**Background**

We run supply and rescue services in country where trucks cannot follow. We build our own field equipment and keep it running from small depots. Today crews carry stores in and injured people out on foot. We need a tracked, battery-electric carrier without a driver on board, steered by radio.

**Goals**

- Carry 300 kg of supplies, or one person lying down in a space of 1.75 m by 0.55 m.
- Reach 10 km/h, and run for 3 hours at that speed, empty, on firm ground.
- Climb a 25° slope with the full load, and stand on it.
- Press on soft ground with no more than 30 kPa on average, loaded.
- Keep 300 mm free under the body, standing loaded.
- Let the operator see ahead when the vehicle is out of sight.
- Stop and hold itself when the radio link is lost. A bystander must also be able to stop it by hand.
- When dead, it must be recoverable from either end, loaded, on the same slope.

**Constraints**

- Empty mass: 800 kg at most.
- It travels on a trailer with 2.8 m by 2.2 m of floor and 1.5 m of height, whatever position its moving parts are in.
- Whatever keeps the load from sliding off the sides takes a push of 1 kN at its top.
- Rain, mud and hosing down. Electrical equipment to IP65.
- Wearing parts are changed at a depot with hand tools.
- 50 vehicles a year, at a build cost of about €35,000 each.
- The maker is a small steel fabrication shop. Tools dedicated to this product may cost €20,000 in total, and there are only a few welders.

# The design

**What 1.2 tonnes on a slope asks for**

My estimate of the empty mass comes out near 903 kg, above the limit, so I size for 1,203 kg loaded, or 11.8 kN. With 7 % rolling resistance, a 25° climb needs 11.8 × (0.423 + 0.063) = 5.7 kN, or 2.85 kN per track. A skid turn at a friction of 0.7 over 1.17 m of contact needs 0.7 × 11.8 × 1.17 / 4 / 1.2 = 2.0 kN per track, plus 0.4 kN of rolling. Straight ahead, the steep climb governs the drives. A skid turn on that slope needs up to (2.85 + 0.91 × 2.0) × 0.211 = 0.99 kN m on one side, above the 0.8 peak; wider turns or stronger drives are to be worked out before release.

**A track the shop can make**

A moulded rubber belt 5.3 m long needs a mould that I expect to exceed the tooling allowance. Instead, each track is two bought conveyor chains of 63 mm pitch, 344 mm apart, with a steel slat and a bonded rubber pad on each of 84 links. On soft ground the pads sink past their 2 mm chamfers and bear over 250 × 48.6 mm, so the mean pressure is 11.8 / (2 × 1.17 × 0.25 × 48.6/63) = 26 kPa.

At 168 slats per vehicle, 8,400 a year, the slat earns the one progressive die. It is a 2.5 mm channel whose flanges take the pad's thrust. The pad is cut from extruded profile. The road wheels run on the slats' backs between the two chains, which keep them on the track, so I leave out guide horns.

**Two motors that do not fit end to end**

Twenty-one teeth move the track 1.323 m per turn, so 10 km/h is 126 rpm. The sprocket radius is 0.211 m, so the climb takes 2.85 × 0.211 = 0.60 kN m per side.

A 4 kW brushless motor gives 12.7 N m, 25 at peak. Through a 16:1 planetary gearbox and a 17:38 chain at 90 %, that makes about 400 N m lasting and 800 peak. Top speed needs 4,500 rpm, the motor's limit. The lasting torque carries a loaded climb of about 15°; 25° is for short climbs. The 20 N m spring brake holds 20 × 35.76 = 715 N m, against 527 for standing on 25°.

Gearbox, motor and brake are 399 mm long. Two end to end need 798 mm, and the hull is 588 mm wide inside. They therefore lie across it one behind the other, with final chains of 58 and 80 links. Slotted brackets tension these chains.

The 45 mm shaft overhangs its outer bearing. At peak torque the two sprockets pull 1.9 kN each, at about 100 and 445 mm: 1.9 × 0.545 = 1.03 kN m, or 115 MPa, with 45 MPa of shear from the torque. Together that is 139 MPa, against a yield of about 650 for quenched and tempered 42CrMo4. Fatigue at the keyways isn't shown yet and has to be calculated.

**A rigid idler, and what it costs**

In reverse at peak torque both track runs pull on the idler with 3.8 kN each. At the boss's end its 45 mm axle sees at most 3.8 × (0.040 + 0.384) = 1.6 kN m, or 180 MPa. The axle is shrunk into a boss on a slide plate that an M20 screw pushes forward and four bolts clamp. Its 75 mm of travel takes up about 130 mm of track, a pair of links. A recoil spring would protect it from a stump at speed, but adds mass and parts. I leave it out for now, so that weakness stays open: axle and slide must be proved by calculation for such a blow, or get the spring.

**Sixteen wheels on four arms**

Wheels fixed to the hull would put the whole load on a few slats over every stone. Each side gets two trailing arms, each with a rocking bogie of four wheels and a coil-over damper. The springs are 30 N/mm in front and 53 at the rear, where the drives are. Compressed 45 mm, they carry 1.85 and 2.5 kN at the bogies, which roughly suits the estimated mass. The load lowers the hull by about 13 mm.

The rear bogies pivot 70 mm behind the middle of their wheels. The vehicle tips about these pivots, so moving them back keeps the nose down on a climb.

Arms turn on 40 mm alloy steel pins in greased bronze bushes behind O-rings. The cheeks are laser-cut, and the bosses are bored after welding.

**One flat frame inside the tracks**

Two 6 mm S355 side plates stand 588 mm apart inside. Pivot tubes and 60 mm box beams pass through them, so the plates locate the parts for welding. Laser-cut, folded and sawn pieces need no dedicated tools, which serves the cost aim.

For recovery, the rear has an eye on each side plate; 5.7 kN on one of them makes 5,700 / (2 × 22 × 6) = 22 MPa. In front a strap goes round the nose tube: 5.7 kN at mid-span gives 5.7 × 588 / 4 = 0.84 kN m with hinged ends. A 3 mm wall would see 187 MPa, too near S235's yield of 235, so the tube is 48 × 5 mm in S355, at 127 MPa. A sprung lever on the rear wall lifts both brakes for as long as it is pulled. By hand, its user would stand below the vehicle on a slope, so a 5 m line from the vehicle's kit hooks into the lever's end. It is pulled from 3 m aside and 1.5 m behind, where it clears the tracks. If the vehicle rolls back toward the user, the line goes slack and the brakes fall. Recovered rear first, it would roll away and pull the line tight, and the brakes fall only when the user lets go. The line therefore has no loop or knot that could catch a hand.

**A bed that serves boxes and people**

The bed floor lies at 680 mm between two decks over the tracks. A flat platform above the tracks would give more area, but would carry the load about 200 mm higher. A bed frame crosses the bed on four posts and comes out with four screws. A casualty then has 1.95 m by 0.62 m, from the panel's feet to the front camera. The front shelf lies 42 mm above the floor, and a firm foam mat of that thickness, from the kit, levels the two. Neither this mat nor the brake line is in the model yet.

Fixed rails would hinder side loading, so the rails fold outward. A push of 1 kN at the top, 186 mm above the hinge, puts 186 / 0.020 = 9.3 kN on the latch pin, which bears 30 kN. Brackets under the decks run out to the rail feet and carry the push to the wall ribs, past the 2 mm deck.

**Power, stops and leads**

The 72 V, 120 Ah pack sits low in the middle. Its 480 cells of 5 Ah fill less than half of the case, and it weighs 50 kg. Each controller draws at most 70 A, through 25 mm² cable. A sealed hull would need covers on every shaft and slot. I let it drain, put gaskets under the floor hatches, seal the electronics box with a welded rim, gasket and spacers, and buy the other units sealed. Wet studs at 72 V could shock or burn, so the controllers have their power leads moulded in, and a cover with two glands closes over the isolator's studs. The panel has no gaskets, so the stop buttons' contacts have a sealed housing of their own.

Two stop buttons and a watchdog relay in the radio break the supply to contactor, brakes and controller enables. A second channel tells the processor. Leads run inside the hull and up one panel leg. One camera sits low in front, one high on the panel. Reversing blind could crush someone, so a third, on the panel's back about 1 m up, looks to the rear and 15° down.

**Putting it together and keeping it running**

The frame is welded and painted first. Fans, arms, wheels, shafts, motors, sprockets and idlers follow, then the tracks are wrapped round and closed with bolted pins. Electrics, body, rails and panel come last. Sprockets unbolt from their hubs; an inner one comes off once the outer hub is drawn. The battery lifts out through a floor hatch once the bed frame is off.

**Check against the brief**

- Payload 300 kg: to be tested, on the bed floor and on the wheels. The four rearmost bear an estimated 211 kg each on the steepest climb, against 220 rated. That leaves 4 % on an estimate; if the weighed vehicle exceeds it, stronger wheels are needed.
- Lying person: met, 1.95 × 0.62 m against 1.75 × 0.55, but only with the bed frame unscrewed and the mat laid; the level floor alone is 1.74 m long.
- 10 km/h: met only to the nearest tenth; the motor's top speed of 4,500 rpm gives 9.99.
- 3 hours: to be tested. At an estimated 1,400 W on firm ground it is 8,640 / 1,400 = 6.2 h. At the 7 % rolling resistance that I size the drives for, the tracks alone take 8.9 × 0.07 × 2.78 = 1.7 kW, or 5.2 kWh in 3 hours. A 60 Ah pack, with 4.3 kWh, would miss that. This one holds 8.6 kWh, so 3.4 kWh, or 40 % of it, may be lost in the drives and electronics; the losses are to be measured. There is little room between bulkhead, controllers and electronics box, so the pack has denser cells and not a larger case.
- 25° slope: met in torque for short climbs straight ahead, 600 of 800 N m, but not for skid turns on the slope, which need up to 990; standing, 527 of 715. The motors' lasting torque gives only 400, so how long they bear the climb's heat is to be settled with their maker's data. It should rear at about 32°; to be tested.
- Ground pressure: met, 26 kPa of 30.
- Clearance: met, about 347 mm standing loaded, against 300.
- View ahead: met by the front camera; the one on the panel's face looks up by the panel's lean of 15°. Radio range to be tested, and how near to the tracks the rear camera shows a person.
- Stop on lost link and by hand: provided; to be tested.
- Recovery from both ends: met by calculation for a steady pull; lifting the brakes from the side, by the line, and dropping them by letting go are to be tested.
- Empty mass: missed, about 903 kg against 800. Shedding 103 kg means lighter tracks, frame and drives, at a price; would you accept the weight?
- Trailer: met. About 2.5 m long with the idlers forward and the brake lever raised, 1.95 m wide with both rails folded, 1.35 m high, within 2.8 × 2.2 × 1.5 m.
- Side push of 1 kN: met at the latch; the whole rail is to be tested.
- IP65: to be tested on the electronics box. The bought units are rated for it, with the controllers' leads, the isolator's cover and the stop buttons' contacts. The hull itself is open to water.
- Depot repair: met with whole spares. Tracks, sprockets and wheels unbolt; a worn pad is changed with its link. The bushes and idler bearings need a press, so depots stock arms, bogies and idler hubs with these fitted, and swap them whole.
- Cost: not costed. Before release I must cost the vehicle against €35,000 and the tools, the slat's die and any for the pad's profile, against €20,000. The few welders' hours are to be planned too: slats and chains alone meet at 336 joints per vehicle. Bought chains, cut-and-folded steel and a single progressive die serve it.

The model that follows doesn't have the lighter tracks, frame and drives. Your answer on the weight holds up its release.

design.py (build123d, millimetres) builds the pieces and their assembly, and ends with product, the parts list, where each made piece names the folder of its shop programs. Its other words: bodies: what moves as one, the first standing still; joins: how the copies of a body hold; joints: a tree, each at 0 in the pose drawn; stops: copies that meet at the end of a range; loops: pins that close a linkage; couples: gears, screws, belts and cables; followers: pushed along until they touch; rolls: how it runs on the floor; springs: their two ends; cables: drawn only; order: each copy with the way it comes from, and how far; show: about six seconds of the product at work; along: threaded on before the wire is fixed; carries: the load of its use; yearly: how many are made in a year; spec: the ratings, loads, sizes and flows of such a product; drives: what moves each axis; tools: tool points with their payload. Part 1 of 5:

FILE: design.py
"""Tracked supply and evacuation carrier. x runs across, y to the rear, z up; left is -x."""

import math
from functools import cache

from build123d import *


SIDES = (-1, 1)
SLIP, WELD_GAP, END_PLAY = 0.04, 0.3, 0.4  # taken off a shaft; round a piece welded into a hole; along a pivot
EDGE_BREAK = 0.4  # on the free edges of the plates, sheets and tubes that are too large to tumble
CLEAR = {3: 3.4, 4: 4.5, 5: 5.5, 6: 6.6, 8: 9, 10: 11, 12: 13.5, 14: 15.5, 16: 17.5}  # ISO 273 medium

# Track: two conveyor chains with a slat and a rubber pad on every link
TRACK_X, CHAIN_X = 600, 172
PITCH, LINKS, ROLLER_D, LINK_PIN_D = 63, 84, 18, 9
LINK_INSIDE, LINK_H, LINK_T = 11.7, 25, 4
TAB_RISE, TAB_W, TAB_REACH = 16, 36, 45  # the bent tab of each link, from the pitch line and the chain's middle
SLAT_L, SLAT_W, SLAT_H, SLAT_T = 296, 54, 19, 2.5
SLAT_WINDOW, SLAT_WINDOW_PITCH = (50, 18), 70
PAD_L, PAD_W, PAD_H = 250, 48.6, 22.5
PITCH_Z = TAB_RISE + SLAT_T + PAD_H
SAG_R, CORNER_LEAD = 1200, 14  # the upper run sags behind the idler; the lower one turns up just past the end wheels

# Sprockets, hubs and shafts
TEETH, SPROCKET_T, TOOTH_RISE, SPOKES, SPOKE_W = 21, 10, 20, 12, 16
TOOTH_RELIEF, TOOTH_RELIEF_L = 3, 15  # off each side of a tooth's tip, to steer the chain on
SPROCKET_RIM_R, SPROCKET_BOSS_R = 178, 84
DRIVE_Y, DRIVE_Z, IDLER_Z = 1050, 495, 535
SHAFT_D, SHAFT_END_X, SHAFT_TAP, SHAFT_TAP_DEPTH = 45, 140, 16, 32
SHAFT_DRAW = 2  # the shaft ends inside its outer hub, so that the end bolt clamps hubs, spacers and bearing to the taper bush
HUB_D, HUB_FLANGE, SPIGOT_D, SPIGOT_H = 130, 16, 80, 10
HUB_PCD, HUB_BOLTS, HUB_BOLT = 110, 7, 10  # one to three teeth: a sprocket is in step with its twin whichever way it is bolted on
CLAMP_RING_D, CLAMP_RING_T = 160, 4
DRIVE_HUB_D = 70
IDLER_HUB_D, IDLER_HUB_L, IDLER_HUB_BORE, IDLER_HUB_FLOOR = 98, 43, 70, 5
IDLER_BEARING_D, IDLER_BEARING_W, IDLER_RING_D = 85, 30.2, 60  # double-row ball bearing 3209-2RS
IDLER_SEAT_D = 84.97  # N7
CIRCLIP_GROOVE_D, CIRCLIP_T = 88.5, 3  # DIN 472 85 x 3
KEY_W, KEY_H, KEY_L, BUSH_KEY_L, KEY_DEPTH, KEY_TOP = 14, 9, 70, 40, 5.5, 26.3  # DIN 6885 A 14 x 9
SPACER_D, SPACER_WALL = 54, 4
SHAFT_WASHER_D, SHAFT_WASHER_T = 56, 6
UNIT_SIDE, UNIT_BOLTS, UNIT_FLANGE, UNIT_RING_D, UNIT_RING = 137, 105, 18, 57, (3, 52)  # housed bearing UCF209

# Track tensioner
SLIDE, SLIDE_T, SLIDE_BOLTS = (200, 190), 12, (150, 136)
TENSION = (-23, 52)  # travel to the rear; it is worth a pair of links
AXLE_BOSS_D, AXLE_BOSS_NOSE, AXLE_RECESS = 70, (56, 12), 5
AXLE_SHRINK = 0.07  # the stub axle is shrunk into its boss
NOSE_RIB_W, NOSE_RIB_T, NOSE_RIB_GAP, NOSE_RIB_Y = 50, 6, 2, -945  # above and below the slide
SCREW_BLOCK, SCREW_BLOCK_Y, SCREW_X, SCREW_Z, SCREW_L = (54, 44, 20), -572, 332, 530, 300  # M20 screw, locked behind the sprocket's rim

# Suspension, as it stands under the empty vehicle. Points of the arm are given from its pivot, rearward and up
BOGIE_YS, BOGIE_HALF = (-320, 490), 180
WHEEL_D, WHEEL_W, WHEEL_X, WHEEL_BEAD_D = 240, 72, 87, 104
WHEEL_HUB, WHEEL_BORE, WHEEL_BEARING_D = 50, 20, 42  # two ball bearings 6004
WHEEL_Z = PITCH_Z - TAB_RISE + WHEEL_D / 2
ARM_FOOT, ARM_EYE, ARM_SWING = (230, -295), (315, -225), (-6, 12)
ARM_EDGE = ((19, 40), (185, -50), (250, -192), (318, -205), (329, -239), (253, -320), (204, -316), (108, -190), (48, -86), (-25, -37))
ARM_HEAD_R, ARM_FOOT_R, EYE_R, ARM_HOLE = 45, 34, 20, (143, -90)
ARM_WEB, WEB_T, WEB_BEND_R, WEB_WINDOW, WEB_WINDOW_R = ((-14, -33), (55, -81), (137, -217)), 5, 10, (22, 28), 6
WEB_NOTCH_R = 20  # the web runs out in two horns, which ease its welds into the cheeks and let the bogie pass
FORK, FORK_PLAY, CHEEK_T = 48, 0.6, 6  # the bolt draws the play out of a fork
BOSS_D, ARM_BOSS_L = 60, 96
PIVOT_D, BUSH_D, BUSH_FLANGE_D, BUSH_FLANGE, ARM_BUSH_L, BOGIE_BUSH_L = 40, 44, 53, 2, 30, 20  # wrapped bronze bushes ISO 3547
BUSH_PRESS, BUSH_BEND_R, PIVOT_ROOT_R = 0.08, 3.5, 3
SEAL_T, NIPPLE_TAP, NIPPLE_DEPTH, GREASE_WAY = 3, 6, 8, 5  # an O-ring round each bush's flange keeps grit out, and grease is pressed in between the bushes
PIVOT_WASHER_T, PIVOT_TAP, PIVOT_TAP_DEPTH, SLEEVE_BORE = 6, 12, 28, 16.5
BOGIE_T, BOGIE_END_R, BOGIE_MID_R, BOGIE_HORN_R, BOGIE_ROCK = 12, 26, 46, 64, (-23, 10)
STOP_PIN_D, STOP_PIN_R, STOP_PIN_ANGLE = 16, 52, 100
REAR_LAG = 70  # the rear bogies rock behind the middle of their wheels, which keeps the nose down on a climb
REAR_FOOT_EDGE = ((320, -206), (380, -230), (386, -262), (322, -320), (284, -324), (160, -258))  # of the rear arms, between the wheels
REAR_SEAT, REAR_NECK, REAR_NECK_R = 80, (-205, -65), 30  # along a rear beam: where its second stop pin lands, and the dip that clears the arm's web
AXLE_D, AXLE_TAP, AXLE_TAP_DEPTH, WHEEL_WASHER_T = 25, 10, 22, 4
DAMPER_L, DAMPER_D, DAMPER_BODY, DAMPER_ROD_D, DAMPER_BOLT, DAMPER_PLAY = 365, 42, 195, 14, 12, 1.2
SPRING_SEAT, SPRING_MEAN_D, SPRING_WIRES, SPRING_COILS = 45, 60, (10, 11.5), 15  # front and rear; the rear ones carry the drives
RETURN_D, RETURN_W, RETURN_HUB, RETURN_PLAY, RETURN_X, RETURN_BOLT = 100, 36, 42, 1, 700, 12

# Frame
HULL_X, SIDE_T, HULL_Z0, HULL_Z1 = 300, 6, 360, 678
NOSE = ((-983, HULL_Z1), (-1006, 552), (-985, 440))
KEEL_Y, BULKHEAD_Y, TAIL_Y, TAIL_CUT = -715, -170, 1260, 110
SIDE_WINDOW, SIDE_HOLES = ((-285, 590), (150, 56)), ((-690, 400, 30), (-698, 612, 28), (-545, 590, 44))
TOW_EYE, TOW_EYE_R, TOW_HOLE = (1295, 600), 38, 32
BELLY_T, BELLY_BEND_R, BEARING_WEB_T, BEARING_WEB_X, BEARING_WEB_Y, BEARING_WEB_TOP = 3, 4, 8, 131, 950, 580
NOSE_TUBE, NOSE_TUBE_D, NOSE_TUBE_WALL = (-975, 537), 48, 5
NOSE_BAR, NOSE_GUSSET_X, NOSE_GUSSET_T = (-885, 552), 245, 8
BAR, BAR_WALL, BAR_R = 40, 2, 4  # square tube of the nose bar and the bed frame
PIVOT_TUBE_D, PIVOT_TUBE_WALL, PIVOT_TUBE_X, PIVOT_PLUG = 60, 5, 530, 50
BEAM, BEAM_WALL, BEAM_R, BEAM_X, BEAM_Z, BEAM_LEAD = 60, 4, 8, 735, 580, 90
STRINGER_D, STRINGER_WALL, STRINGER_Y = 48, 3, (-440, 600)
SKID_W, SKID_T, SKID_MITRE, SKID_SCREWS, SKID_SINK = 25, 12, 60, 4, 3  # the upper run slides on it when the springs give it slack
LUG_T = 6
SILL, SILL_T, SILL_Y, SILL_BOLT_X = 40, 4, (-640, TAIL_Y), 323
RIB_BOLT_Y, HEEL_BOLT_X = 24, 366  # a screw on each side of a wall rib's toe and heel
LASHING_YS, PANEL_BOLT_YS = (250, 950), (1116, 1240)
OUTRIGGER_Z, OUTRIGGER_T, OUTRIGGER_CAP_T = 600, 6, 10  # under each wall rib
CABLE_LUG, CABLE_LUG_YS, CABLE_LUG_Z = (90, 30, 4), (450, 660, 880), 628

# Drives
FINAL_PITCH, FINAL_ROLLER_D, FINAL_INSIDE, FINAL_H, FINAL_T, FINAL_PIN_D = 19.05, 12.07, 11.68, 16.1, 1.8, 5.7  # ISO 606 12B-1
PINION_TEETH, WHEEL_TEETH, FINAL_LINKS, FINAL_X, FINAL_TOOTH_W = 17, 38, (58, 80), 245, 11
CHAIN_WHEEL_HUB_D, CHAIN_WHEEL_L, PINION_HUB_D, PINION_L = 112, 45, 75, 35
TAPER_BUSH_D, TAPER_ANGLE, TAPER_ACCESS_D = 85.7, 4, 96  # taper bush 2517, and the hole through which its screws are turned
SPLINES, SPLINE_ROOT_D, SPLINE_D, SPLINE_W, SPLINE_PLAY = 8, 32, 38, 6, 0.15  # ISO 14 8 x 32 x 38, sliding fit H11/d10 at its loosest
GEAR_RATIO, GEAR_D, GEAR_L, GEAR_PILOT_D, GEAR_PCD = 16, 142, 155, 130, 165  # two-stage planetary gearbox, size 142
MOTOR_D, MOTOR_L, MOTOR_FLANGE, ROTOR_D, ROTOR_L, ROTOR_SHAFT_D, BRAKE_D, BRAKE_L = 170, 180, 180, 100, 110, 28, 148, 64
MOTOR_BOX, MOTOR_BOX_AT = (44, 80, 70), (102, 70)  # terminal box: its middle above the axis and behind the flange
BRACKET_X, BRACKET_T, BRACKET_BEND_R, BRACKET_SIDE = 204, 6, 8, 220
BRACKET_SLOT, BRACKET_LEAD = 10, 4  # a new chain leaves 9 to take up, half a pitch
ACCESS_D, COVER_D, COVER_T, COVER_PCD = 204, 240, 2, 222
RELEASE_Z, RELEASE, RELEASE_SCREWS, RELEASE_CABLE_X, RELEASE_LEVER, RELEASE_THROW = 600, (76, 40, 36), 60, 14, 110, 60  # frees both brakes for towing
BOWDEN_D, BRAKE_ARM_R, BRAKE_CABLE_R = 6, 114, 104
FAN, FAN_T, FAN_FLANGE, FAN_SCREWS, FAN_BORE, FAN_HUB, FAN_AT = 120, 38, 5, 105, 115.6, 54, (222, 548)
LOUVRE, LOUVRE_PITCH, INLET_L, INLET_Z, INLET_XS = 6, 10, 44, 640, ((-270, -130), (-70, 270))  # air comes in high under the floor and leaves by the rear wall

# Body
SHEET, SHEET_R = 2, 3
FLOOR_Z, FLOOR_Y0, BED_X = HULL_Z1 + SHEET, -650, 383
DECK_Z, DECK_X, DECK_Y, DECK_LIP = 888, 760, (-925, 1150), 50
DECK_CREASE, DECK_FALL = ((BED_X, -800), (690, DECK_Y[1])), 7.5  # the rear inner corner falls toward the bed
FENDER_ANGLE, FENDER_L, FENDER_LIP = 51, 254, (40, 22)
TAIL_PLATE_Z, TAIL_PLATE_CUT = 755, 70
SHELF_Z, SHELF_KNEE_Y, SHELF_NOSE = 722, -925, (-1078, 692)
RIB_YS, RIB_W, RIB_H, RIB_DEPTH = (-520, -145, 700), 28, 169, (60, 16)
RIB_FOOT, RIB_FOOT_T = 72, 6
DECK_BAR_X, DECK_BAR_W, DECK_BAR_T, DECK_BAR_SCREW_XS = (424, 716), 50, 4, (440, 505, 570)  # across each deck, at the rails' feet
TAIL_LIP_Y, TAIL_LIP_H = TAIL_Y + 5, 40
BEARER, BEARER_YS, STIFFENER_Y = (40, 20), (-330, 440, 1100), 90  # tubes under the floor and the hatches
DECK_BRACKET_Z, DECK_BRACKET_T = 790, 4  # under the decks, behind each wall rib; the front and rear ones run out under the rails' feet
HATCH_YS, HATCH, HATCH_T, HATCH_HOLE, HATCH_SCREWS = (100, 780), (600, 596), 4, (524, 516), (560, 556)
GASKET_T, GASKET_GAP, GASKET_SPACER_D = 3, 2, {4: 9, 6: 12}  # foam, squeezed by a third down to spacers that sit in its holes
GASKET_GRIP = 0.4  # its holes are that much smaller, and keep the spacers when the cover is off
CLINCH_HOLE = {4: 5.4, 6: 8.7}
CRADLE_YS, CRADLE_Z, CRADLE_X, CRADLE_MITRE = (-310, 120), 757, 312, 35
CRADLE_BLOCK, CRADLE_BLOCK_WALL, CRADLE_BLOCK_L = 50, 3, 60
CRADLE_TAB, CRADLE_TAB_T, CRADLE_BRACE_X, CRADLE_BRACE_SHORT = (130, 32), 5, 28, 75
CRADLE_POST_XS, CRADLE_POST_D, CRADLE_GUSSET = (80, 240), 20, (55, 35)

# Folding rails and straps
RAIL_D, RAIL_WALL, RAIL_Y = 40, 2, (-810, 840)
POST_Y, POST_X, POST_Z, POST_L, POST_W, POST_T, POST_GAP = 590, 788, 902, 158, 56, 4, 56
RAIL_LEAN, RAIL_FOLD = (-3, 16), (-3, 95)  # outward: as the left and right rails stand; from stop to stop
FOOT_T, FOOT_R, FOOT_REACH, FOOT_DROP, FOOT_PIN_D, POST_BOLT = 5, 31, 72, 56, 16, 10
POST_SPACER_D, POST_SPACER_WALL, POST_WASHER_T, POST_PLAY = 16, 2.5, 2, 0.7
LATCH_D, LATCH_GRIP, LATCH_TIP, LATCH_R, LATCH_ANGLES = 8, 80, 8.5, 20, (115, 55)  # a pin behind the rear post, with a hole for each lean
STRAP_W, STRAP_T, STRAP_TWIST = 35, 2, ((-560, 0), (-480, 30), (-400, 60), (200, 60), (330, 40), (460, 20), (600, 0))
RATCHET_XS, HOOK_XS = (-630, -310), (-270, 25)

# Rear panel. Its own z runs up the legs from the floor, its y back from their front face
PANEL_Y, PANEL_LEAN, PANEL_W, PANEL_TOP, PANEL_H = 1140, 15, 654, 582, 240
LEG, LEG_WALL, LEG_R, PANEL_RAIL, ROOF_T = 60, 4, 8, 20, 4
ROOF_DRIP, BACK_SCREW = 6, 4  # the roof sheds rain past the back plate
PANEL_FOOT, PANEL_FOOT_T, HARNESS_X, HARNESS_HOLE, FLOOR_HOLE, GROMMET_BORE = (84, 156), 6, 282, 24, 18, 13
TREAD_CELL, TREAD_BAR, TREAD_RISE = 34, (24, 2), 1  # the bars of the tread plate are embossed
PANEL_CAMERA, PANEL_CAMERA_Z, REAR_CAMERA_AT = (48, 104, 14), 520, (-90, 415)  # the rear one looks back from the panel's back plate
STOP_X, STOP_Z, STOP_HOLE, STOP_TRAVEL = 200, 470, 22.5, 5
RADIO, RADIO_AT, RADIO_SCREWS = (110, 70, 28), (90, 420), 90
ANTENNA_X, ANTENNA_Z, ANTENNA_STEM_D, ANTENNA_PLATE_D, ANTENNA_PLATE_T = 205, 1256, 40, 140, 4
RADOME, RADOME_WALL, RADOME_PCD = ((82, 6), (56, 21), (35, 46), (24, 76), (15, 90), (0, 95)), 3, 108
CAMERA_Y, CAMERA_D, CAMERA_L, CAMERA_RISE, CAMERA_SCREWS = -885, 68, 80, 44, 44

# Electrics
BATTERY, BATTERY_Y, TRAY_T, TRAY_H, MAT_T, MAT_SQUEEZE = (430, 310, 245), 5, 3, 30, 10, 3
CLAMP_BAR, CLAMP_BOLT_X, CLAMP_LUG_T = (524, 40, 8), 245, 8
CONTROLLER, CONTROLLER_AT, CONTROLLER_SCREWS, SINK, SINK_T = (200, 150, 52), (-30, 505), (180, 130), (230, 170), 8
BOX, BOX_Y, VENT_AT = (380, 184, 120), 266, (-100, 40)
LID, LID_T, RIM_WINDOW, LID_SCREW_SPAN = (386, 190), 3, (350, 154), (364, 170)
BOX_BAR, BOX_BAR_LEG, BOX_BAR_Z, MOUNTS, MOUNT_D, MOUNT_H = (30, 6), 50, 482, (336, 136), 20, 15
ENTRY, ENTRY_Z, ENTRY_PITCH = (158, 28), 82, 22
POWER_D, PHASE_D, HARNESS_D, LEAD_D, WIRE_D = 11, 9, 11, 5, 3  # cables: 25 mm2, 16 mm2, ten cores of 1 mm2, sheathed leads, 1.5 mm2
BOARD, BOARD_T, BOARD_AT, BOARD_HOLES, STANDOFF_H = (120, 100), 1.6, (-100, 0), (110, 90), 10
BOARD_PLUGS = {"supply": (48, -25), "coil": (48, 0), "panel": (48, 27), "left brake": (18, 40), "right brake": (-8, 40),
               "camera": (-34, 40), "left controller": (-28, -41), "right controller": (2, -41)}
FUSE, FUSE_AT, CONTACTOR, CONTACTOR_AT = (90, 32, 24), (110, 55), (80, 56, 44), (115, -30)
CONVERTER, CONVERTER_AT, BUSBAR, BUSBAR_AT = (74, 90, 32), (15, -30), (76, 26, 18), (10, 55)
ISOLATOR_AT, ISOLATOR_HOLE, ISOLATOR_SCREWS, SOCKET_AT, SOCKET_HOLE = (110, 620), 50, 72, (-110, 620), 24
BULKHEAD_GLAND_AT = (-100, 650)


LOW, HIGH = (Align.CENTER, Align.CENTER, Align.MIN), (Align.CENTER, Align.CENTER, Align.MAX)


def polar(radius, angle, centre=(0, 0)):
    return centre[0] + radius * math.cos(math.radians(angle)), centre[1] + radius * math.sin(math.radians(angle))


def heading(a, b):
    return math.degrees(math.atan2(b[1] - a[1], b[0] - a[0]))


def turned(point, angle):
    return polar(math.hypot(*point), heading((0, 0), point) + angle)


def corners(width, height):
    return [(i * width / 2, j * height / 2) for i in SIDES for j in SIDES]


def solve(error, low, high):
    rising = error(high) > error(low)
    for _ in range(30):
        middle = (low + high) / 2
        low, high = (low, middle) if (error(middle) > 0) == rising else (middle, high)
    return low


def pitch_radius(pitch, teeth):
    return pitch / 2 / math.sin(math.pi / teeth)


def chain_run(wheels, pitch, links):
    """The pins of a chain laid anticlockwise round wheels (y, z, radius; negative where it sags), and the length that it has over."""
    pairs = list(zip(wheels, wheels[1:] + wheels[:1]))
    ways = [heading(a, b) - math.degrees(math.asin((b[2] - a[2]) / math.dist(a[:2], b[:2]))) for a, b in pairs]
    legs = []
    for (a, b), before, way in zip(pairs, ways[-1:] + ways, ways):
        wrap = (way - before) % 360 if a[2] > 0 else -((before - way) % 360)
        start, end = polar(a[2], way - 90, a), polar(b[2], way - 90, b)
        legs.append((math.radians(wrap) * a[2], lambda s, a=a, first=before - 90: polar(a[2], first + math.degrees(s / a[2]), a)))
        legs.append((math.dist(start, end), lambda s, start=start, way=way: polar(s, way, start)))
    total = sum(length for length, _ in legs)

    def point(s):
        s %= total
        for length, on_leg in legs:
            if s <= length:
                return on_leg(s)
            s -= length

    along = [math.radians((90 - ways[-1]) % 360) * wheels[0][2]]  # the first pin sits at the back of the first wheel
    for _ in range(links):
        last = point(along[-1])
        along.append(solve(lambda s: math.dist(point(s), last) - pitch, along[-1] + 0.9 * pitch, along[-1] + 1.1 * pitch))
    return [point(s) for s in along[:-1]], along[-1] - along[0] - total


def link_places(pins):
    return [Location(((p[0] + q[0]) / 2, (p[1] + q[1]) / 2, 0), (0, 0, heading(p, q))) for p, q in zip(pins, pins[1:] + pins[:1])]


def seated(pins, centre):
    """The angle of a tooth gap of the sprocket at centre."""
    return heading(centre, min(pins, key=lambda pin: pin[0]))


def facing(side, x, y=0, z=0, turn=0):
    """A place whose z points to that side; its x points to the rear, or is turned up from there."""
    return Plane((x, y, z), x_dir=(0, *polar(1, turn)), z_dir=(side, 0, 0)).location


def outboard(side, x, y=0, z=0, turn=0):
    return facing(side, side * x, y, z, turn)


def inboard(side, x, y=0, z=0, turn=0):
    return facing(-side, side * x, y, z, turn)


def across(x, y=0, z=0, turn=0):
    return facing(1, x, y, z, turn)


def upright(side, x, y, z, lean=0):
    """A place for a plate across the vehicle: its x points outward on that side, its y up, leaning outward."""
    return Location((side * x, y, z), (90, 90 - 90 * side, -lean))


FLIP, FORWARD, REARWARD = Rot(180, 0, 0), Rot(90, 0, 0), Rot(-90, 0, 0)

# What follows from the sizes
SPROCKET_R = pitch_radius(PITCH, TEETH)
STATIONS = [(side, y) for side in SIDES for y in BOGIE_YS]
PIVOT_Z = WHEEL_Z - ARM_FOOT[1]
PIVOT_YS, BEAM_YS = [y - ARM_FOOT[0] for y in BOGIE_YS], [y - BEAM_LEAD for y in BOGIE_YS]
DAMPER_LAG, DAMPER_Z = ARM_EYE[0] - ARM_FOOT[0], PIVOT_Z + ARM_EYE[1] + DAMPER_L
DAMPER_STROKE = [DAMPER_L - math.dist(turned(ARM_EYE, swing), (ARM_EYE[0], ARM_EYE[1] + DAMPER_L)) for swing in ARM_SWING]
STOP_PIN = polar(STOP_PIN_R, STOP_PIN_ANGLE, ARM_FOOT)
REAR_FOOT = (ARM_FOOT[0] + REAR_LAG, ARM_FOOT[1])
REAR_PIN = polar(BOGIE_END_R + STOP_PIN_D / 2, BOGIE_ROCK[1] + 90, polar(REAR_SEAT, BOGIE_ROCK[1], REAR_FOOT))
RETURN_Z = DRIVE_Z + SPROCKET_R + TAB_RISE - RETURN_D / 2
BEAM_TOP, INSIDE_X = BEAM_Z + BEAM / 2, HULL_X - SIDE_T
RIB_BOLT_YS = tuple(y + k * RIB_BOLT_Y for y in RIB_YS for k in SIDES)
FLOOR_BOLT_YS = tuple(sorted(RIB_BOLT_YS + LASHING_YS))
SKID_Y, SKID_Z = (STRINGER_Y[0] + 20, STRINGER_Y[1] - 20), BEAM_TOP + STRINGER_D
SKID_SCREW_YS = [SKID_Y[0] + 35 + k * (SKID_Y[1] - SKID_Y[0] - 70) / (SKID_SCREWS - 1) for k in range(SKID_SCREWS)]
DECK_BRACKET_ROOTS = [(BED_X + SHEET, y + (RIB_W - SHEET) / 2) for y in RIB_YS]
SLEEVE_L = FORK - FORK_PLAY
BOGIE_BOSS_L = SLEEVE_L - 2 * BUSH_FLANGE - END_PLAY
JOURNAL_L = ARM_BOSS_L + 2 * BUSH_FLANGE + END_PLAY
PIVOT_COLLAR = TRACK_X - JOURNAL_L / 2 - PIVOT_TUBE_X
HUB_XS = [TRACK_X + k * CHAIN_X - SPROCKET_T / 2 for k in SIDES]  # where the sprockets lie on their hubs
IDLER_BEARING_XS = [x - IDLER_HUB_FLOOR - IDLER_BEARING_W for x in HUB_XS]
AXLE_BOSS_L = IDLER_BEARING_XS[0] - HULL_X - SLIDE_T
DRIVE_HUB_L = HUB_XS[0] - HULL_X - UNIT_RING[1]
DRIVE_SHAFT_L = HUB_XS[1] + SPIGOT_H - SHAFT_DRAW - SHAFT_END_X
IDLER_AXLE_L = IDLER_BEARING_XS[1] + IDLER_BEARING_W - 1 - HULL_X - AXLE_RECESS
CHAIN_WHEEL_X = FINAL_X + FINAL_TOOTH_W / 2  # outer face of chain wheel and pinion
KEYS = [(CHAIN_WHEEL_X - CHAIN_WHEEL_L / 2, BUSH_KEY_L), *((x - DRIVE_HUB_L + 3 + KEY_L / 2, KEY_L) for x in HUB_XS)]  # middle and length
UNIT_XS = (BEARING_WEB_X + BEARING_WEB_T / 2, HULL_X)
BATTERY_Z = HULL_Z0 + BELLY_T + TRAY_T + MAT_T - MAT_SQUEEZE
BATTERY_TOP, BOX_Z = BATTERY_Z + BATTERY[2], BOX_BAR_Z + BOX_BAR[1] + MOUNT_H
CRADLE_BOLT_X, CRADLE_TOP = BED_X - CRADLE_BLOCK / 2, CRADLE_Z + BAR / 2
BRACE_ROOT = (CRADLE_BRACE_X, CRADLE_YS[0] + BAR / 2)
BRACE_ANGLE = heading(BRACE_ROOT, (CRADLE_BOLT_X, CRADLE_YS[1]))
BRACE_L = math.dist(BRACE_ROOT, (CRADLE_BOLT_X, CRADLE_YS[1])) - CRADLE_BRACE_SHORT
TIE_PIN = turned((-(POST_W + FOOT_PIN_D) / 2, 9), -RAIL_FOLD[0])  # holds the strap and stops the post upright
REST_PIN = turned(((POST_W + FOOT_PIN_D) / 2, 35), -RAIL_FOLD[1])  # carries the folded post
FOOT_INSIDE = POST_GAP / 2 + POST_T + POST_WASHER_T + POST_PLAY
FOOT_OUTSIDE = FOOT_INSIDE + FOOT_T
FOOT_SOLES = [((POST_X - FOOT_REACH + DECK_X) / 2, k * POST_Y + FOOT_INSIDE + FOOT_T / 2) for k in SIDES]  # where the rear plate of each foot stands on the deck
DECK_BRACKET_SKEWS = (heading(DECK_BRACKET_ROOTS[0], FOOT_SOLES[0]), 0, heading(DECK_BRACKET_ROOTS[2], FOOT_SOLES[1]))
PANEL = Location((0, PANEL_Y, FLOOR_Z), (-PANEL_LEAN, 0, 0))
LEG_X = (PANEL_W - LEG) / 2
LEG_START = (PANEL_FOOT_T + LEG / 2 * math.sin(math.radians(PANEL_LEAN))) / math.cos(math.radians(PANEL_LEAN))
LEG_L = PANEL_TOP - ROOF_T - LEG_START
BACK_SCREW_ZS = (PANEL_TOP - PANEL_H + 25, PANEL_TOP - 25)
LEG_CABLE_Z = RADIO_AT[1]
_, ANTENNA_Y, ROOF_Z = (PANEL * Pos(0, LEG / 2, PANEL_TOP)).position
STEM_L = ANTENNA_Z - ANTENNA_PLATE_T - ROOF_Z
HARNESS_Y = (PANEL * Pos(0, LEG / 2, LEG_START)).position.Y


def track_wheels(idler_y):
    corner_r = WHEEL_D / 2 - TAB_RISE
    return [(DRIVE_Y, DRIVE_Z, SPROCKET_R), (BEAM_YS[0] - PITCH, DRIVE_Z + SPROCKET_R + SAG_R, -SAG_R), (idler_y, IDLER_Z, SPROCKET_R),
            (BOGIE_YS[0] - BOGIE_HALF - CORNER_LEAD, WHEEL_Z, corner_r), (BOGIE_YS[1] + BOGIE_HALF + CORNER_LEAD, WHEEL_Z, corner_r)]


def final_wheels(motor_y):
    return [(DRIVE_Y, DRIVE_Z, pitch_radius(FINAL_PITCH, WHEEL_TEETH)), (motor_y, DRIVE_Z, pitch_radius(FINAL_PITCH, PINION_TEETH))]


# Idlers and motors stand where their chains close, to the nearest tenth
IDLER_Y = round(solve(lambda y: chain_run(track_wheels(y), PITCH, LINKS)[1], -900, -820), 1)
MOTOR_YS = [round(solve(lambda y: chain_run(final_wheels(y), FINAL_PITCH, n)[1], 500, 820), 1) for n in FINAL_LINKS]
BRACKET_YS = [y - BRACKET_LEAD for y in MOTOR_YS]
TRACK_PINS = chain_run(track_wheels(IDLER_Y), PITCH, LINKS)[0]
FINAL_PINS = [chain_run(final_wheels(y), FINAL_PITCH, n)[0] for y, n in zip(MOTOR_YS, FINAL_LINKS)]
IDLER_TURN = seated(TRACK_PINS, (IDLER_Y, IDLER_Z))
PINION_TURNS = [seated(pins, (y, DRIVE_Z)) for pins, y in zip(FINAL_PINS, MOTOR_YS)]


# Shapes that many pieces share


def round_tube(diameter, wall, length, start_mitre=0):
    """A tube along z from 0."""
    with BuildPart() as tube:
        with BuildSketch(Plane.XY.offset(-diameter * bool(start_mitre))):
            Circle(diameter / 2)
            Circle(diameter / 2 - wall, mode=Mode.SUBTRACT)
        extrude(amount=length + diameter * bool(start_mitre))
        if start_mitre:
            split(bisect_by=Plane.XY.rotated((0, -start_mitre, 0)))
    return tube.part


def box_tube(width, height, wall, radius, length, mitres=(0, 0)):
    """A box section along z from 0; a mitre moves its cut up along z toward +x."""
    with BuildPart() as tube:
        with BuildSketch(Plane.XY.offset(-width)):
            RectangleRounded(width, height, radius)
            RectangleRounded(width - 2 * wall, height - 2 * wall, radius - wall, mode=Mode.SUBTRACT)
        extrude(amount=length + 2 * width)
        split(bisect_by=Plane.XY.rotated((0, -mitres[0], 0)))
        split(bisect_by=Plane(Location((0, 0, length), (0, -mitres[1], 0))), keep=Keep.BOTTOM)
    return tube.part


def ring(outside, bore, length):
    with BuildPart() as part:
        Cylinder(outside / 2, length, align=LOW)
        Hole(bore / 2)
    return part.part


def pin(diameter, length):
    with BuildPart() as part:
        Cylinder(diameter / 2, length)
    return part.part


def panel_sheet(width, height, thickness, radius, holes=(), hole_d=0):
    """A flat rectangle on z = 0 with rounded corners and holes of one size."""
    with BuildPart() as sheet:
        with BuildSketch():
            RectangleRounded(width, height, radius)
            if holes:
                with Locations(*holes):
                    Circle(hole_d / 2, mode=Mode.SUBTRACT)
        extrude(amount=thickness)
    return sheet.part


def outline(*points):
    """A polygon through the points, whichever way round they run."""
    area = sum(p[0] * q[1] - q[0] * p[1] for p, q in zip(points, points[1:] + points[:1]))
    return Polygon(*(points if area > 0 else points[::-1]), align=None)


def bent_section(points, thickness, radius, plane=Plane.XY):
    """The section of a strip whose middle runs through the points, bent to that inner radius."""
    with BuildSketch(plane) as section:
        with BuildLine():
            FilletPolyline(*points, radius=radius + thickness / 2)
        trace(line_width=thickness)
    return section.sketch


def flange(sheet, start, end, angle, points, thickness=SHEET, radius=SHEET_R):
    """Bends a flange from the left of the edge start-end, into the metal's side of the plane sheet. Its points run along the edge and out from the bend."""
    hinge = Plane(sheet.location * Location((*start, 0), (0, 0, heading(start, end))))
    axis = hinge.location * Pos(0, 0, -radius - thickness)
    with BuildSketch(Plane(hinge.location * FORWARD)) as root:
        Rectangle(math.dist(start, end), thickness, align=(Align.MIN, Align.MAX))
    revolve(root.sketch, Axis(axis.position, -hinge.x_dir), angle)
    leaf = Plane(axis * Rot(-angle, 0, 0) * Pos(0, 0, radius + thickness))
    with BuildSketch(leaf) as face:
        outline((0, 0), (math.dist(start, end), 0), *points)
    extrude(face.sketch, amount=thickness, dir=-leaf.z_dir)
    return leaf


def tray_walls(width, depth, height, thickness, radius):
    """The floor, on z = 0, and four walls of a folded tray of those outer sizes. Gives the walls' outer planes."""
    bend, under = radius + thickness, Plane.XY.rotated((180, 0, 0))
    a, b = width / 2 - bend, depth / 2 - bend
    with BuildSketch() as floor:
        Rectangle(2 * a, 2 * b)
    extrude(floor.sketch, amount=thickness)
    edge, walls = [(a, b), (a, -b), (-a, -b), (-a, b), (a, b)], []
    for start, end in zip(edge, edge[1:]):
        length, wing = math.dist(start, end), radius - WELD_GAP
        points = [(length + wing, wing), (length + wing, height - bend), (-wing, height - bend), (-wing, wing)]
        walls.append(flange(under, start, end, 90, points, thickness, radius))
    return walls


def sheet_edges(sheet, thickness=SHEET):
    """Its outline and windows, along both faces. The screw holes stay square."""
    def through(edge):
        return edge.geom_type == GeomType.LINE and abs(edge.length / thickness - 1) < 0.02

    return [edge for face in sheet.faces() if any(map(through, face.edges())) for edge in face.edges() if not through(edge) and not edge.is_closed]


def end_edges(tube):
    """Outside and inside, at both ends of a tube along z."""
    return tube.faces().filter_by(Plane.XY).edges()


def dressed(blank, free_edges=sheet_edges):
    with BuildPart() as sheet:
        add(blank)
        chamfer(free_edges(sheet.part), EDGE_BREAK)
    return sheet.part


def mirrored(part):
    with BuildPart() as twin:
        add(mirror(part, Plane.YZ, mode=Mode.PRIVATE))
    return twin.part


def toothed_disc(pitch, teeth, roller, rise):
    """The outline of a chain sprocket: a seat for each roller, and flanks on which the next one swings in."""
    radius, seat = pitch_radius(pitch, teeth), 0.51 * roller
    neighbour = polar(radius, 360 / teeth)
    way = heading(neighbour, (radius, 0))
    swing = solve(lambda a: math.hypot(*polar(pitch - seat, way + a, neighbour)) - radius - rise, 0, 50)
    root, flank, tip = (polar(pitch - seat, way + k * swing, neighbour) for k in (0, 0.5, 1))
    with BuildSketch() as disc:
        with BuildLine():
            for k in range(teeth):
                def at(point, side=1, step=0):
                    return turned((point[0], side * point[1]), (k + step) * 360 / teeth)
                ThreePointArc(at(tip, -1), at(flank, -1), at(root, -1))
                ThreePointArc(at(root, -1), at((radius - seat, 0)), at(root))
                ThreePointArc(at(root), at(flank), at(tip))
                RadiusArc(at(tip), at(tip, -1, 1), -radius - rise)
        make_face()
    return disc.sketch


def keyed_bore(diameter, width, top):
    with BuildSketch() as bore:
        Circle(diameter / 2)
        Rectangle(top, width, align=(Align.MIN, Align.CENTER))
    return bore.sketch


def turned_section(*points):
    """The half section (radius, z) of a turned piece."""
    with BuildSketch(Plane.XZ) as section:
        outline(*points)
    return section.sketch


def tapped_end(size, depth):
    """The half section of a blind tapped hole that goes down from z = 0, with the drill's point."""
    core = (size - THREAD_PITCH[size]) / 2
    floor = -depth - 3 * THREAD_PITCH[size]
    return [(0, floor - core / math.tan(math.radians(59))), (core, floor), (core, -depth), (size / 2, -depth), (size / 2, 0)]


# Standard fasteners: a screw's head stands on z = 0 and its shank points down
THREAD_PITCH = {4: 0.7, 5: 0.8, 6: 1, 8: 1.25, 10: 1.5, 12: 1.75, 16: 2, 20: 2.5}
HEXAGON = {4: (7, 2.8, 3.2), 8: (13, 5.3, 6.8), 10: (16, 6.4, 8.4), 12: (18, 7.5, 10.8), 14: (21, 8.8, 12.8), 16: (24, 10, 14.8), 20: (30, 12.5, 10)}  # across flats, head, nut
BUTTON = {3: (5.7, 1.65, 2), 4: (7.6, 2.2, 2.5), 5: (9.5, 2.75, 3), 6: (10.5, 3.3, 4), 8: (14, 4.4, 5)}  # ISO 7380: head, height, key


@cache
def make_bolt(size, length):
    with BuildPart() as bolt:
        with BuildSketch():
            RegularPolygon(HEXAGON[size][0] / 2, 6, major_radius=False)
        extrude(amount=HEXAGON[size][1])
        Cylinder(size / 2, length, align=HIGH)
    return bolt.part


@cache
def make_nut(size, locking=True):
    flats, _, height = HEXAGON[size]
    with BuildPart() as nut:
        with BuildSketch():
            RegularPolygon(flats / 2, 6, major_radius=False)
        extrude(amount=height)
        if locking:
            Cylinder(0.45 * flats, height + max(0.3 * size, 1.8), align=LOW)
        Hole(size / 2)
    return nut.part


@cache
def make_screw(size, length):
    head, height, key = BUTTON[size]
    with BuildPart() as screw:
        Cone(head / 2, head / 4, height, align=LOW)
        Cylinder(size / 2, length, align=HIGH)
        with BuildSketch(Plane.XY.offset(height)):
            RegularPolygon(key / 2, 6, major_radius=False)
        extrude(amount=-height / 2, mode=Mode.SUBTRACT)
    return screw.part


def make_set_screw(size, length):
    with BuildPart() as screw:
        Cylinder(size / 2, length, align=HIGH)
        with BuildSketch():
            RegularPolygon(size / 4, 6, major_radius=False)
        extrude(amount=-size / 3, mode=Mode.SUBTRACT)
    return screw.part


def make_sunk_screw(size, length):
    """ISO 10642; the top of its head lies on z = 0."""
    with BuildPart() as screw:
        Cone(size / 2, 1.12 * size, 0.62 * size, align=HIGH)
        Cylinder(size / 2, length, align=HIGH)
        with BuildSketch():
            RegularPolygon(BUTTON[size][2] / 2, 6, major_radius=False)
        extrude(amount=-0.4 * size, mode=Mode.SUBTRACT)
    return screw.part


def make_lashing_eye():
    with BuildPart() as eye:
        Cylinder(10, 6, align=LOW)
        Cylinder(4, 25, align=HIGH)
        with Locations(Location((0, 0, 18), (0, 90, 0))):
            Torus(14, 4)
    return eye.part


def make_grease_nipple():
    """DIN 71412 A, M6."""
    with BuildPart() as nipple:
        Cylinder(NIPPLE_TAP / 2, 5.5, align=HIGH)
        chamfer(nipple.edges().group_by(Axis.Z)[0], 0.6)
        with BuildSketch():
            RegularPolygon(3.5, 6, major_radius=False, rotation=30)
        extrude(amount=3)
        revolve(turned_section((0, 3), (3, 3), (2.45, 4.4), (2.45, 5.8), (3.25, 6.8), (3.25, 7.9), (1.6, 10.5), (0, 10.5)), Axis.Z)
        with Locations((0, 0, 10.5)):
            Cylinder(1, 1, mode=Mode.SUBTRACT)
            with Locations((0, 0, -0.9)):
                Sphere(0.9)  # the ball that closes it
        with Locations((0, 0, -5.5)):
            Cylinder(1.25, 8.5, align=LOW, mode=Mode.SUBTRACT)
    return nipple.part


def make_clinch_nut(size, outside, height):
    with BuildPart() as nut:
        Cylinder(outside / 2, height, align=LOW)
        Cylinder(CLINCH_HOLE[size] / 2, 0.9, align=HIGH)
        Hole(size / 2)
    return nut.part


# Tracks


def roller_chain(pins, pitch, roller, inside, height, plate, pin_d, tab_side=0):
    """A closed chain on its pins. A track chain has a bent tab on each link toward tab_side, and bolts for pins."""
    links = []
    for outer in (False, True):
        face = inside / 2 + outer * (plate + 0.15)
        with BuildPart() as link:
            with BuildSketch(Plane.XY.offset(face), Plane.XY.offset(-face - plate)):
                SlotCenterToCenter(pitch, height)
            extrude(amount=plate)
            with GridLocations(pitch, 0, 2, 1):
                if outer:
                    Cylinder(pin_d / 2, 2 * (face + plate + 1))
                else:
                    Cylinder(roller / 2, inside)
                    Cylinder(pin_d / 2 + 0.05, 2 * pitch, mode=Mode.SUBTRACT)
            if tab_side:
                with BuildSketch(Plane.YZ):
                    outline(*((y, tab_side * z) for y, z in ((0, face), (-TAB_RISE, face), (-TAB_RISE, TAB_REACH),
                                                             (plate - TAB_RISE, TAB_REACH), (plate - TAB_RISE, face + plate), (0, face + plate))))
                extrude(amount=TAB_W / 2, both=True)
            if tab_side and outer:
                for way, length in ((tab_side, 6), (-tab_side, 15)):  # head, and the long lock nut
                    with BuildSketch(Plane.XY.offset(way * (face + plate))):
                        with GridLocations(pitch, 0, 2, 1):
                            RegularPolygon(8, 6)
                    extrude(amount=way * length)
                with Locations(*((k * pitch / 2, 0, -tab_side * (face + plate + 10)) for k in SIDES)):
                    Cylinder(pin_d / 2, 20)
        links.append(link.part.solid())
    return Part(Compound([links[k % 2].moved(place) for k, place in enumerate(link_places(pins))]).wrapped)


def make_track_chain(tab_side):
    return roller_chain(TRACK_PINS, PITCH, ROLLER_D, LINK_INSIDE, LINK_H, LINK_T, LINK_PIN_D, tab_side)


def make_slat():
    """Its back lies on z = 0; the flanges take the pad's thrust."""
    half, middle = (SLAT_W - SLAT_T) / 2, SLAT_T / 2
    with BuildPart() as slat:
        extrude(bent_section([(-half, SLAT_H), (-half, middle), (half, middle), (half, SLAT_H)], SLAT_T, SLAT_T, Plane.XZ), amount=SLAT_L / 2, both=True)
        with BuildSketch():
            with GridLocations(0, SLAT_WINDOW_PITCH, 1, 2):
                RectangleRounded(*SLAT_WINDOW[::-1], 4)
        extrude(amount=SLAT_T, mode=Mode.SUBTRACT)
    return slat.part


def pad_section():
    half, foot, edge = PAD_W / 2, 3, 2
    right = [(half - foot, 0), (half, foot), (half, PAD_H - edge), (half - edge, PAD_H)]
    return right + [(-x, y) for x, y in right[::-1]]


def make_track_pad():
    with BuildPart() as pad:
        with BuildSketch():
            outline(*pad_section())
        extrude(amount=PAD_L / 2, both=True)
    return pad.part


# Sprockets and shafts


def sprocket_blank():
    with BuildSketch() as windows:
        Circle(SPROCKET_RIM_R)
        Circle(SPROCKET_BOSS_R, mode=Mode.SUBTRACT)
        with PolarLocations(0, SPOKES):
            Rectangle(SPROCKET_R, SPOKE_W, align=(Align.MIN, Align.CENTER), mode=Mode.SUBTRACT)
        fillet(windows.vertices(), 8)
    with BuildPart() as sprocket:
        extrude(toothed_disc(PITCH, TEETH, ROLLER_D, TOOTH_RISE), amount=SPROCKET_T / 2, both=True)
        extrude(windows.sketch, amount=SPROCKET_T, both=True, mode=Mode.SUBTRACT)
        Hole(SPIGOT_D / 2 + 0.15)
        with PolarLocations(HUB_PCD / 2, HUB_BOLTS):
            Hole(CLEAR[HUB_BOLT] / 2)
    return sprocket.part


def make_sprocket():
    tip, half = SPROCKET_R + TOOTH_RISE, SPROCKET_T / 2
    with BuildPart() as sprocket:
        add(sprocket_blank())
        for k in SIDES:
            revolve(turned_section((tip - 2 * TOOTH_RELIEF_L, k * (half + TOOTH_RELIEF)), (tip + TOOTH_RELIEF_L / 3, k * (half - 4 * TOOTH_RELIEF / 3)),
                                   (tip + TOOTH_RELIEF_L / 3, k * (half + TOOTH_RELIEF))), Axis.Z, mode=Mode.SUBTRACT)
    return sprocket.part


def make_clamp_ring():
    with BuildPart() as clamp:
        Cylinder(CLAMP_RING_D / 2, CLAMP_RING_T, align=LOW)
        Hole(SPIGOT_D / 2 + 1)
        with PolarLocations(HUB_PCD / 2, HUB_BOLTS):
            Hole(CLEAR[HUB_BOLT] / 2)
    return clamp.part


def hub_outside(body_d, length):
    """From the spigot's end to the body's end; the sprocket lies on z = 0."""
    return [(SPIGOT_D / 2 - 1, SPIGOT_H), (SPIGOT_D / 2, SPIGOT_H - 1), (SPIGOT_D / 2, 0), (HUB_D / 2, 0), (HUB_D / 2, -HUB_FLANGE),
            (body_d / 2, -HUB_FLANGE), (body_d / 2, 1 - length), (body_d / 2 - 1, -length)]


def make_drive_hub():
    bore = SHAFT_D / 2
    with BuildPart() as hub:
        revolve(turned_section(*hub_outside(DRIVE_HUB_D, DRIVE_HUB_L), (bore + 0.5, -DRIVE_HUB_L), (bore, 0.5 - DRIVE_HUB_L), (bore, SPIGOT_H)), Axis.Z)
        extrude(keyed_bore(SHAFT_D - 1, KEY_W, KEY_TOP), amount=DRIVE_HUB_L, both=True, mode=Mode.SUBTRACT)
        with PolarLocations(HUB_PCD / 2, HUB_BOLTS):
            Hole(HUB_BOLT / 2)
    return hub.part


def make_idler_hub():
    seat, groove = IDLER_SEAT_D / 2, -IDLER_HUB_FLOOR - IDLER_BEARING_W
    with BuildPart() as hub:
        revolve(turned_section(*hub_outside(IDLER_HUB_D, IDLER_HUB_L), (seat + 1, -IDLER_HUB_L), (seat, 1 - IDLER_HUB_L), (seat, -IDLER_HUB_FLOOR),
                               (IDLER_HUB_BORE / 2, -IDLER_HUB_FLOOR), (IDLER_HUB_BORE / 2, SPIGOT_H)), Axis.Z)
        with Locations((0, 0, groove)):
            Cylinder(CIRCLIP_GROOVE_D / 2, CIRCLIP_T + 0.15, align=HIGH, mode=Mode.SUBTRACT)
        with PolarLocations(HUB_PCD / 2, HUB_BOLTS):
            Hole(HUB_BOLT / 2)
    return hub.part


def make_circlip():
    with BuildPart() as clip:
        with BuildSketch():
            Circle(CIRCLIP_GROOVE_D / 2)
            with Locations((2, 0)):
                Circle(IDLER_BEARING_D / 2 - 4.5, mode=Mode.SUBTRACT)
            Rectangle(IDLER_BEARING_D, 16, align=(Align.MIN, Align.CENTER), mode=Mode.SUBTRACT)
        extrude(amount=-CIRCLIP_T)
    return clip.part


def shaft(length):
    """Ground bar whose tapped outer end lies on z = 0."""
    r = (SHAFT_D - SLIP) / 2
    return turned_section(*tapped_end(SHAFT_TAP, SHAFT_TAP_DEPTH), (r - 1, 0), (r, -1), (r, 1 - length), (r - 1, -length), (0, -length))


def make_drive_shaft():
    with BuildPart() as drive_shaft:
        revolve(shaft(DRIVE_SHAFT_L), Axis.Z)
        with BuildSketch(Plane.YZ.offset(SHAFT_D / 2 - KEY_DEPTH)):
            for x, length in KEYS:
                with Locations((0, x - SHAFT_END_X - DRIVE_SHAFT_L)):
                    SlotOverall(length + 0.2, KEY_W, rotation=90)
        extrude(amount=KEY_H, mode=Mode.SUBTRACT)
    return drive_shaft.part


def make_idler_axle():
    with BuildPart() as axle:
        revolve(shaft(IDLER_AXLE_L), Axis.Z)
    return axle.part


def make_key(length):
    with BuildPart() as key:
        with BuildSketch(Plane.YZ):
            SlotOverall(length, KEY_W, rotation=90)
        extrude(amount=KEY_H)
    return key.part


SPACER_LS = {"bearing": HULL_X + UNIT_RING[0] - CHAIN_WHEEL_X, "drive": 2 * CHAIN_X - DRIVE_HUB_L - SPIGOT_H, "idler": 2 * CHAIN_X - IDLER_BEARING_W}


def make_bearing_spacer():
    return round_tube(SPACER_D, SPACER_WALL, SPACER_LS["bearing"])


def make_drive_spacer():
    return round_tube(SPACER_D, SPACER_WALL, SPACER_LS["drive"])


def make_idler_spacer():
    return round_tube(SPACER_D, SPACER_WALL, SPACER_LS["idler"])


def make_shaft_washer():
    return ring(SHAFT_WASHER_D, CLEAR[SHAFT_TAP], SHAFT_WASHER_T)


def make_bearing_housing():
    with BuildPart() as housing:
        with BuildSketch():
            RectangleRounded(UNIT_SIDE, UNIT_SIDE, (UNIT_SIDE - UNIT_BOLTS) / 2)
        extrude(amount=UNIT_FLANGE)
        with Locations((0, 0, UNIT_FLANGE)):
            Cone(53, 49, 20, align=LOW)
        with Locations(Location((0, 0, 29), (0, 90, 0))):
            Cylinder(3.5, 60, align=LOW)  # grease nipple
        Cylinder(42.5, 11, align=LOW, mode=Mode.SUBTRACT)
        with Locations((0, 0, 33)):
            Cylinder(42.5, 5, align=LOW, mode=Mode.SUBTRACT)
        Hole(UNIT_RING_D / 2 + 0.05)
        with Locations(*corners(UNIT_BOLTS, UNIT_BOLTS)):
            Hole(8)
    return housing.part


GRUB_Z, GRUB_ANGLES = UNIT_RING[1] - 7, (-60, 60)
GRUBS = [Rot(0, 0, angle) * Location((0, 0, GRUB_Z), (0, 90, 0)) for angle in GRUB_ANGLES]


def make_bearing_insert():
    with BuildPart() as insert:
        with Locations((0, 0, UNIT_RING[0])):
            Cylinder(UNIT_RING_D / 2, UNIT_RING[1] - UNIT_RING[0], align=LOW)
        Hole(SHAFT_D / 2)
        with Locations(*GRUBS):
            Cylinder(4, UNIT_RING_D, align=LOW, mode=Mode.SUBTRACT)
    return insert.part


# Tensioners


def make_slide_plate():
    with BuildPart() as plate:
        with BuildSketch():
            RectangleRounded(*SLIDE, 25)
        extrude(amount=SLIDE_T)
        Hole(SHAFT_D / 2 + 1)
        with Locations(*corners(*SLIDE_BOLTS)):
            Hole(CLEAR[12] / 2)
    return plate.part


def axle_boss_outside():
    nose_d, nose_l = AXLE_BOSS_NOSE
    return [(nose_d / 2, AXLE_BOSS_L), (nose_d / 2, AXLE_BOSS_L - nose_l), (AXLE_BOSS_D / 2, AXLE_BOSS_L - nose_l - (AXLE_BOSS_D - nose_d) / 2), (AXLE_BOSS_D / 2, 0)]

AXLE_BORE = SHAFT_D - SLIP - AXLE_SHRINK


def make_axle_boss():
    bore = AXLE_BORE / 2
    with BuildPart() as boss:
        revolve(turned_section(*axle_boss_outside(), (bore, 0), (bore, AXLE_BOSS_L - 1), (bore + 1, AXLE_BOSS_L)), Axis.Z)
    return boss.part


def nose_rib(end):
    """It keeps the side plate from bending under the stub axle; x points outward from the plate."""
    with BuildPart() as rib:
        with BuildSketch():
            outline((0, NOSE_RIB_Y), (10, NOSE_RIB_Y), (NOSE_RIB_W, NOSE_RIB_Y + NOSE_RIB_W), (NOSE_RIB_W, end), (0, end))
        extrude(amount=NOSE_RIB_T / 2, both=True)
    return rib.part


def make_upper_nose_rib():
    return nose_rib(RIB_YS[0] - OUTRIGGER_T / 2)


def make_lower_nose_rib():
    return nose_rib(PIVOT_YS[0] - PIVOT_TUBE_D / 2)


def make_screw_block():
    with BuildPart() as block:
        with BuildSketch() as face:
            Rectangle(*SCREW_BLOCK[:2], align=(Align.MIN, Align.CENTER))
            fillet(face.vertices().group_by(Axis.X)[-1], 10)
        extrude(amount=SCREW_BLOCK[2] / 2, both=True)
        with Locations((SCREW_X - HULL_X, 0)):
            Hole(10)
    return block.part


# Suspension


def arm_cheek_blank(edge=ARM_EDGE, foot=ARM_FOOT, pins=(STOP_PIN,)):
    lobes = [((0, 0), ARM_HEAD_R), (foot, ARM_FOOT_R), *((centre, EYE_R) for centre in (ARM_EYE, *pins[1:]))]
    with BuildPart() as cheek:
        with BuildSketch() as side:
            outline(*edge)
            fillet([v for v in side.vertices() if all(math.dist((v.X, v.Y), centre) > radius + 1 for centre, radius in lobes)], 50)
            for centre, radius in lobes:
                with Locations(centre):
                    Circle(radius)
            for centre, hole in (((0, 0), BOSS_D + WELD_GAP), (foot, CLEAR[16]), (ARM_EYE, DAMPER_BOLT + 0.3), (ARM_HOLE, 20)):
                with Locations(centre):
                    Circle(hole / 2, mode=Mode.SUBTRACT)
            with Locations(*pins):
                Circle((STOP_PIN_D + WELD_GAP) / 2, mode=Mode.SUBTRACT)
        extrude(amount=CHEEK_T / 2, both=True)
    return cheek.part


def rear_arm_cheek_blank():
    return arm_cheek_blank(ARM_EDGE[:3] + REAR_FOOT_EDGE + ARM_EDGE[-3:], REAR_FOOT, (STOP_PIN, REAR_PIN))


def arm_cheek_edges(cheek):
    return sheet_edges(cheek, CHEEK_T)


def make_arm_cheek():
    return dressed(arm_cheek_blank(), arm_cheek_edges)


def make_rear_arm_cheek():
    return dressed(rear_arm_cheek_blank(), arm_cheek_edges)


def make_arm_web():
    with BuildPart() as web:
        extrude(bent_section(ARM_WEB, WEB_T, WEB_BEND_R), amount=FORK / 2, both=True)
        for end, count in ((ARM_WEB[0], 2), (ARM_WEB[2], 3)):
            with BuildSketch(Location((*ARM_WEB[1], 0), (0, 0, heading(ARM_WEB[1], end))) * FORWARD):
                with Locations(*((32 + 31 * k, 0) for k in range(count))):
                    RectangleRounded(*WEB_WINDOW, WEB_WINDOW_R)
            extrude(amount=WEB_T, both=True, mode=Mode.SUBTRACT)
        with Locations(Location((*ARM_WEB[2], 0), (0, 0, heading(*ARM_WEB[1:]))) * FORWARD):
            Cylinder(WEB_NOTCH_R, 2 * WEB_T, mode=Mode.SUBTRACT)
    return web.part


def boss(length, hole):
    """A housing for two flanged bushes, with a hole along y for their grease."""
    bore, half = BUSH_D / 2, length / 2
    with BuildPart() as part:
        revolve(turned_section((bore, 1 - half), (bore + 1, -half), (BOSS_D / 2, -half), (BOSS_D / 2, half), (bore + 1, half), (bore, half - 1)), Axis.Z)
        with Locations(REARWARD):
            Cylinder(hole / 2, BOSS_D, align=LOW, mode=Mode.SUBTRACT)
    return part.part


def make_arm_boss():
    return boss(ARM_BOSS_L, NIPPLE_TAP)


def make_bogie_boss():
    return boss(BOGIE_BOSS_L, GREASE_WAY)


def make_bush(length):
    with BuildPart() as bush:
        Cylinder(BUSH_FLANGE_D / 2, BUSH_FLANGE, align=LOW)
        Cylinder((BUSH_D + BUSH_PRESS) / 2, length - BUSH_FLANGE, align=HIGH)
        Hole(PIVOT_D / 2)
        fillet(bush.faces().sort_by(Axis.Z)[-1].inner_wires()[0].edges(), BUSH_BEND_R)
    return bush.part


def make_pivot_seal():
    with BuildPart() as seal:
        Torus((BUSH_FLANGE_D + SEAL_T) / 2, SEAL_T / 2)
    return seal.part


def make_bogie_stop_pin():
    return pin(STOP_PIN_D, FORK + 2 * CHEEK_T)


def bogie_beam(side, lag):
    """Its pivot is at the origin, that far behind the middle of its axles."""
    with BuildPart() as beam:
        with BuildSketch():
            add(side)
            with Locations(*((k * BOGIE_HALF - lag, 0) for k in SIDES)):
                Circle(BOGIE_END_R)
                Circle((AXLE_D + WELD_GAP) / 2, mode=Mode.SUBTRACT)
            Circle((BOSS_D + WELD_GAP) / 2, mode=Mode.SUBTRACT)
        extrude(amount=BOGIE_T / 2, both=True)
        with Locations(Pos(0, -BOGIE_MID_R) * FORWARD):
            CounterBoreHole(GREASE_WAY / 2, NIPPLE_TAP / 2, NIPPLE_DEPTH, BOGIE_MID_R)
    return beam.part


def make_bogie_beam():
    first, last = (STOP_PIN_ANGLE - rock for rock in BOGIE_ROCK[::-1])
    flanks = [turned((r, k * STOP_PIN_D / 2), angle) for k, angle in ((-1, first), (1, last)) for r in (STOP_PIN_R - 10, 2 * STOP_PIN_R)[::-k]]
    with BuildSketch() as side:
        outline((-BOGIE_HALF, BOGIE_END_R), (-BOGIE_HALF, -BOGIE_END_R), (-BOGIE_T, -BOGIE_MID_R), (BOGIE_T, -BOGIE_MID_R),
                (BOGIE_HALF, -BOGIE_END_R), (BOGIE_HALF, BOGIE_END_R), (BOGIE_MID_R, BOGIE_END_R + 8), polar(BOGIE_HORN_R, first - 20),
                polar(BOGIE_HORN_R, first), polar(BOGIE_HORN_R, last), polar(BOGIE_HORN_R, last + 18), (-BOGIE_HORN_R, BOGIE_END_R + 8))
        Polygon(*flanks, align=None, mode=Mode.SUBTRACT)  # the arm's pin ends the rocking here
    return bogie_beam(side.sketch, 0)


def make_rear_bogie_beam():
    """Its upper edge meets one of the arm's two pins at each end of its rocking."""
    front, rear = (k * BOGIE_HALF - REAR_LAG for k in SIDES)
    neck = polar(math.dist(REAR_FOOT, STOP_PIN), heading(REAR_FOOT, STOP_PIN) - BOGIE_ROCK[0])[1] - STOP_PIN_D / 2
    with BuildSketch() as side:
        outline(*(polar(BOGIE_END_R, angle, (front, 0)) for angle in (60, 240)), (REAR_NECK[0], -BOGIE_MID_R), (2 * BOGIE_T, -BOGIE_MID_R),
                (rear, -BOGIE_END_R), (rear, BOGIE_END_R), (BOGIE_MID_R, BOGIE_END_R), (BOGIE_T, BOGIE_MID_R), (-2 * BOGIE_T, BOGIE_MID_R),
                (REAR_NECK[1], neck), (REAR_NECK[0], neck))
        fillet(side.vertices().filter_by_position(Axis.X, REAR_NECK[0] - 1, REAR_SEAT), REAR_NECK_R)
    return bogie_beam(side.sketch, REAR_LAG)


def make_bogie_sleeve():
    r = (PIVOT_D - 2 * SLIP) / 2
    with BuildPart() as sleeve:
        revolve(turned_section((SLEEVE_BORE / 2, 0), (r - 0.5, 0), (r, 0.5), (r, SLEEVE_L - 0.5), (r - 0.5, SLEEVE_L), (SLEEVE_BORE / 2, SLEEVE_L)), Axis.Z)
    return sleeve.part


AXLE_SHOULDER, AXLE_END = WHEEL_X - WHEEL_HUB / 2, WHEEL_X + WHEEL_HUB / 2 - 1
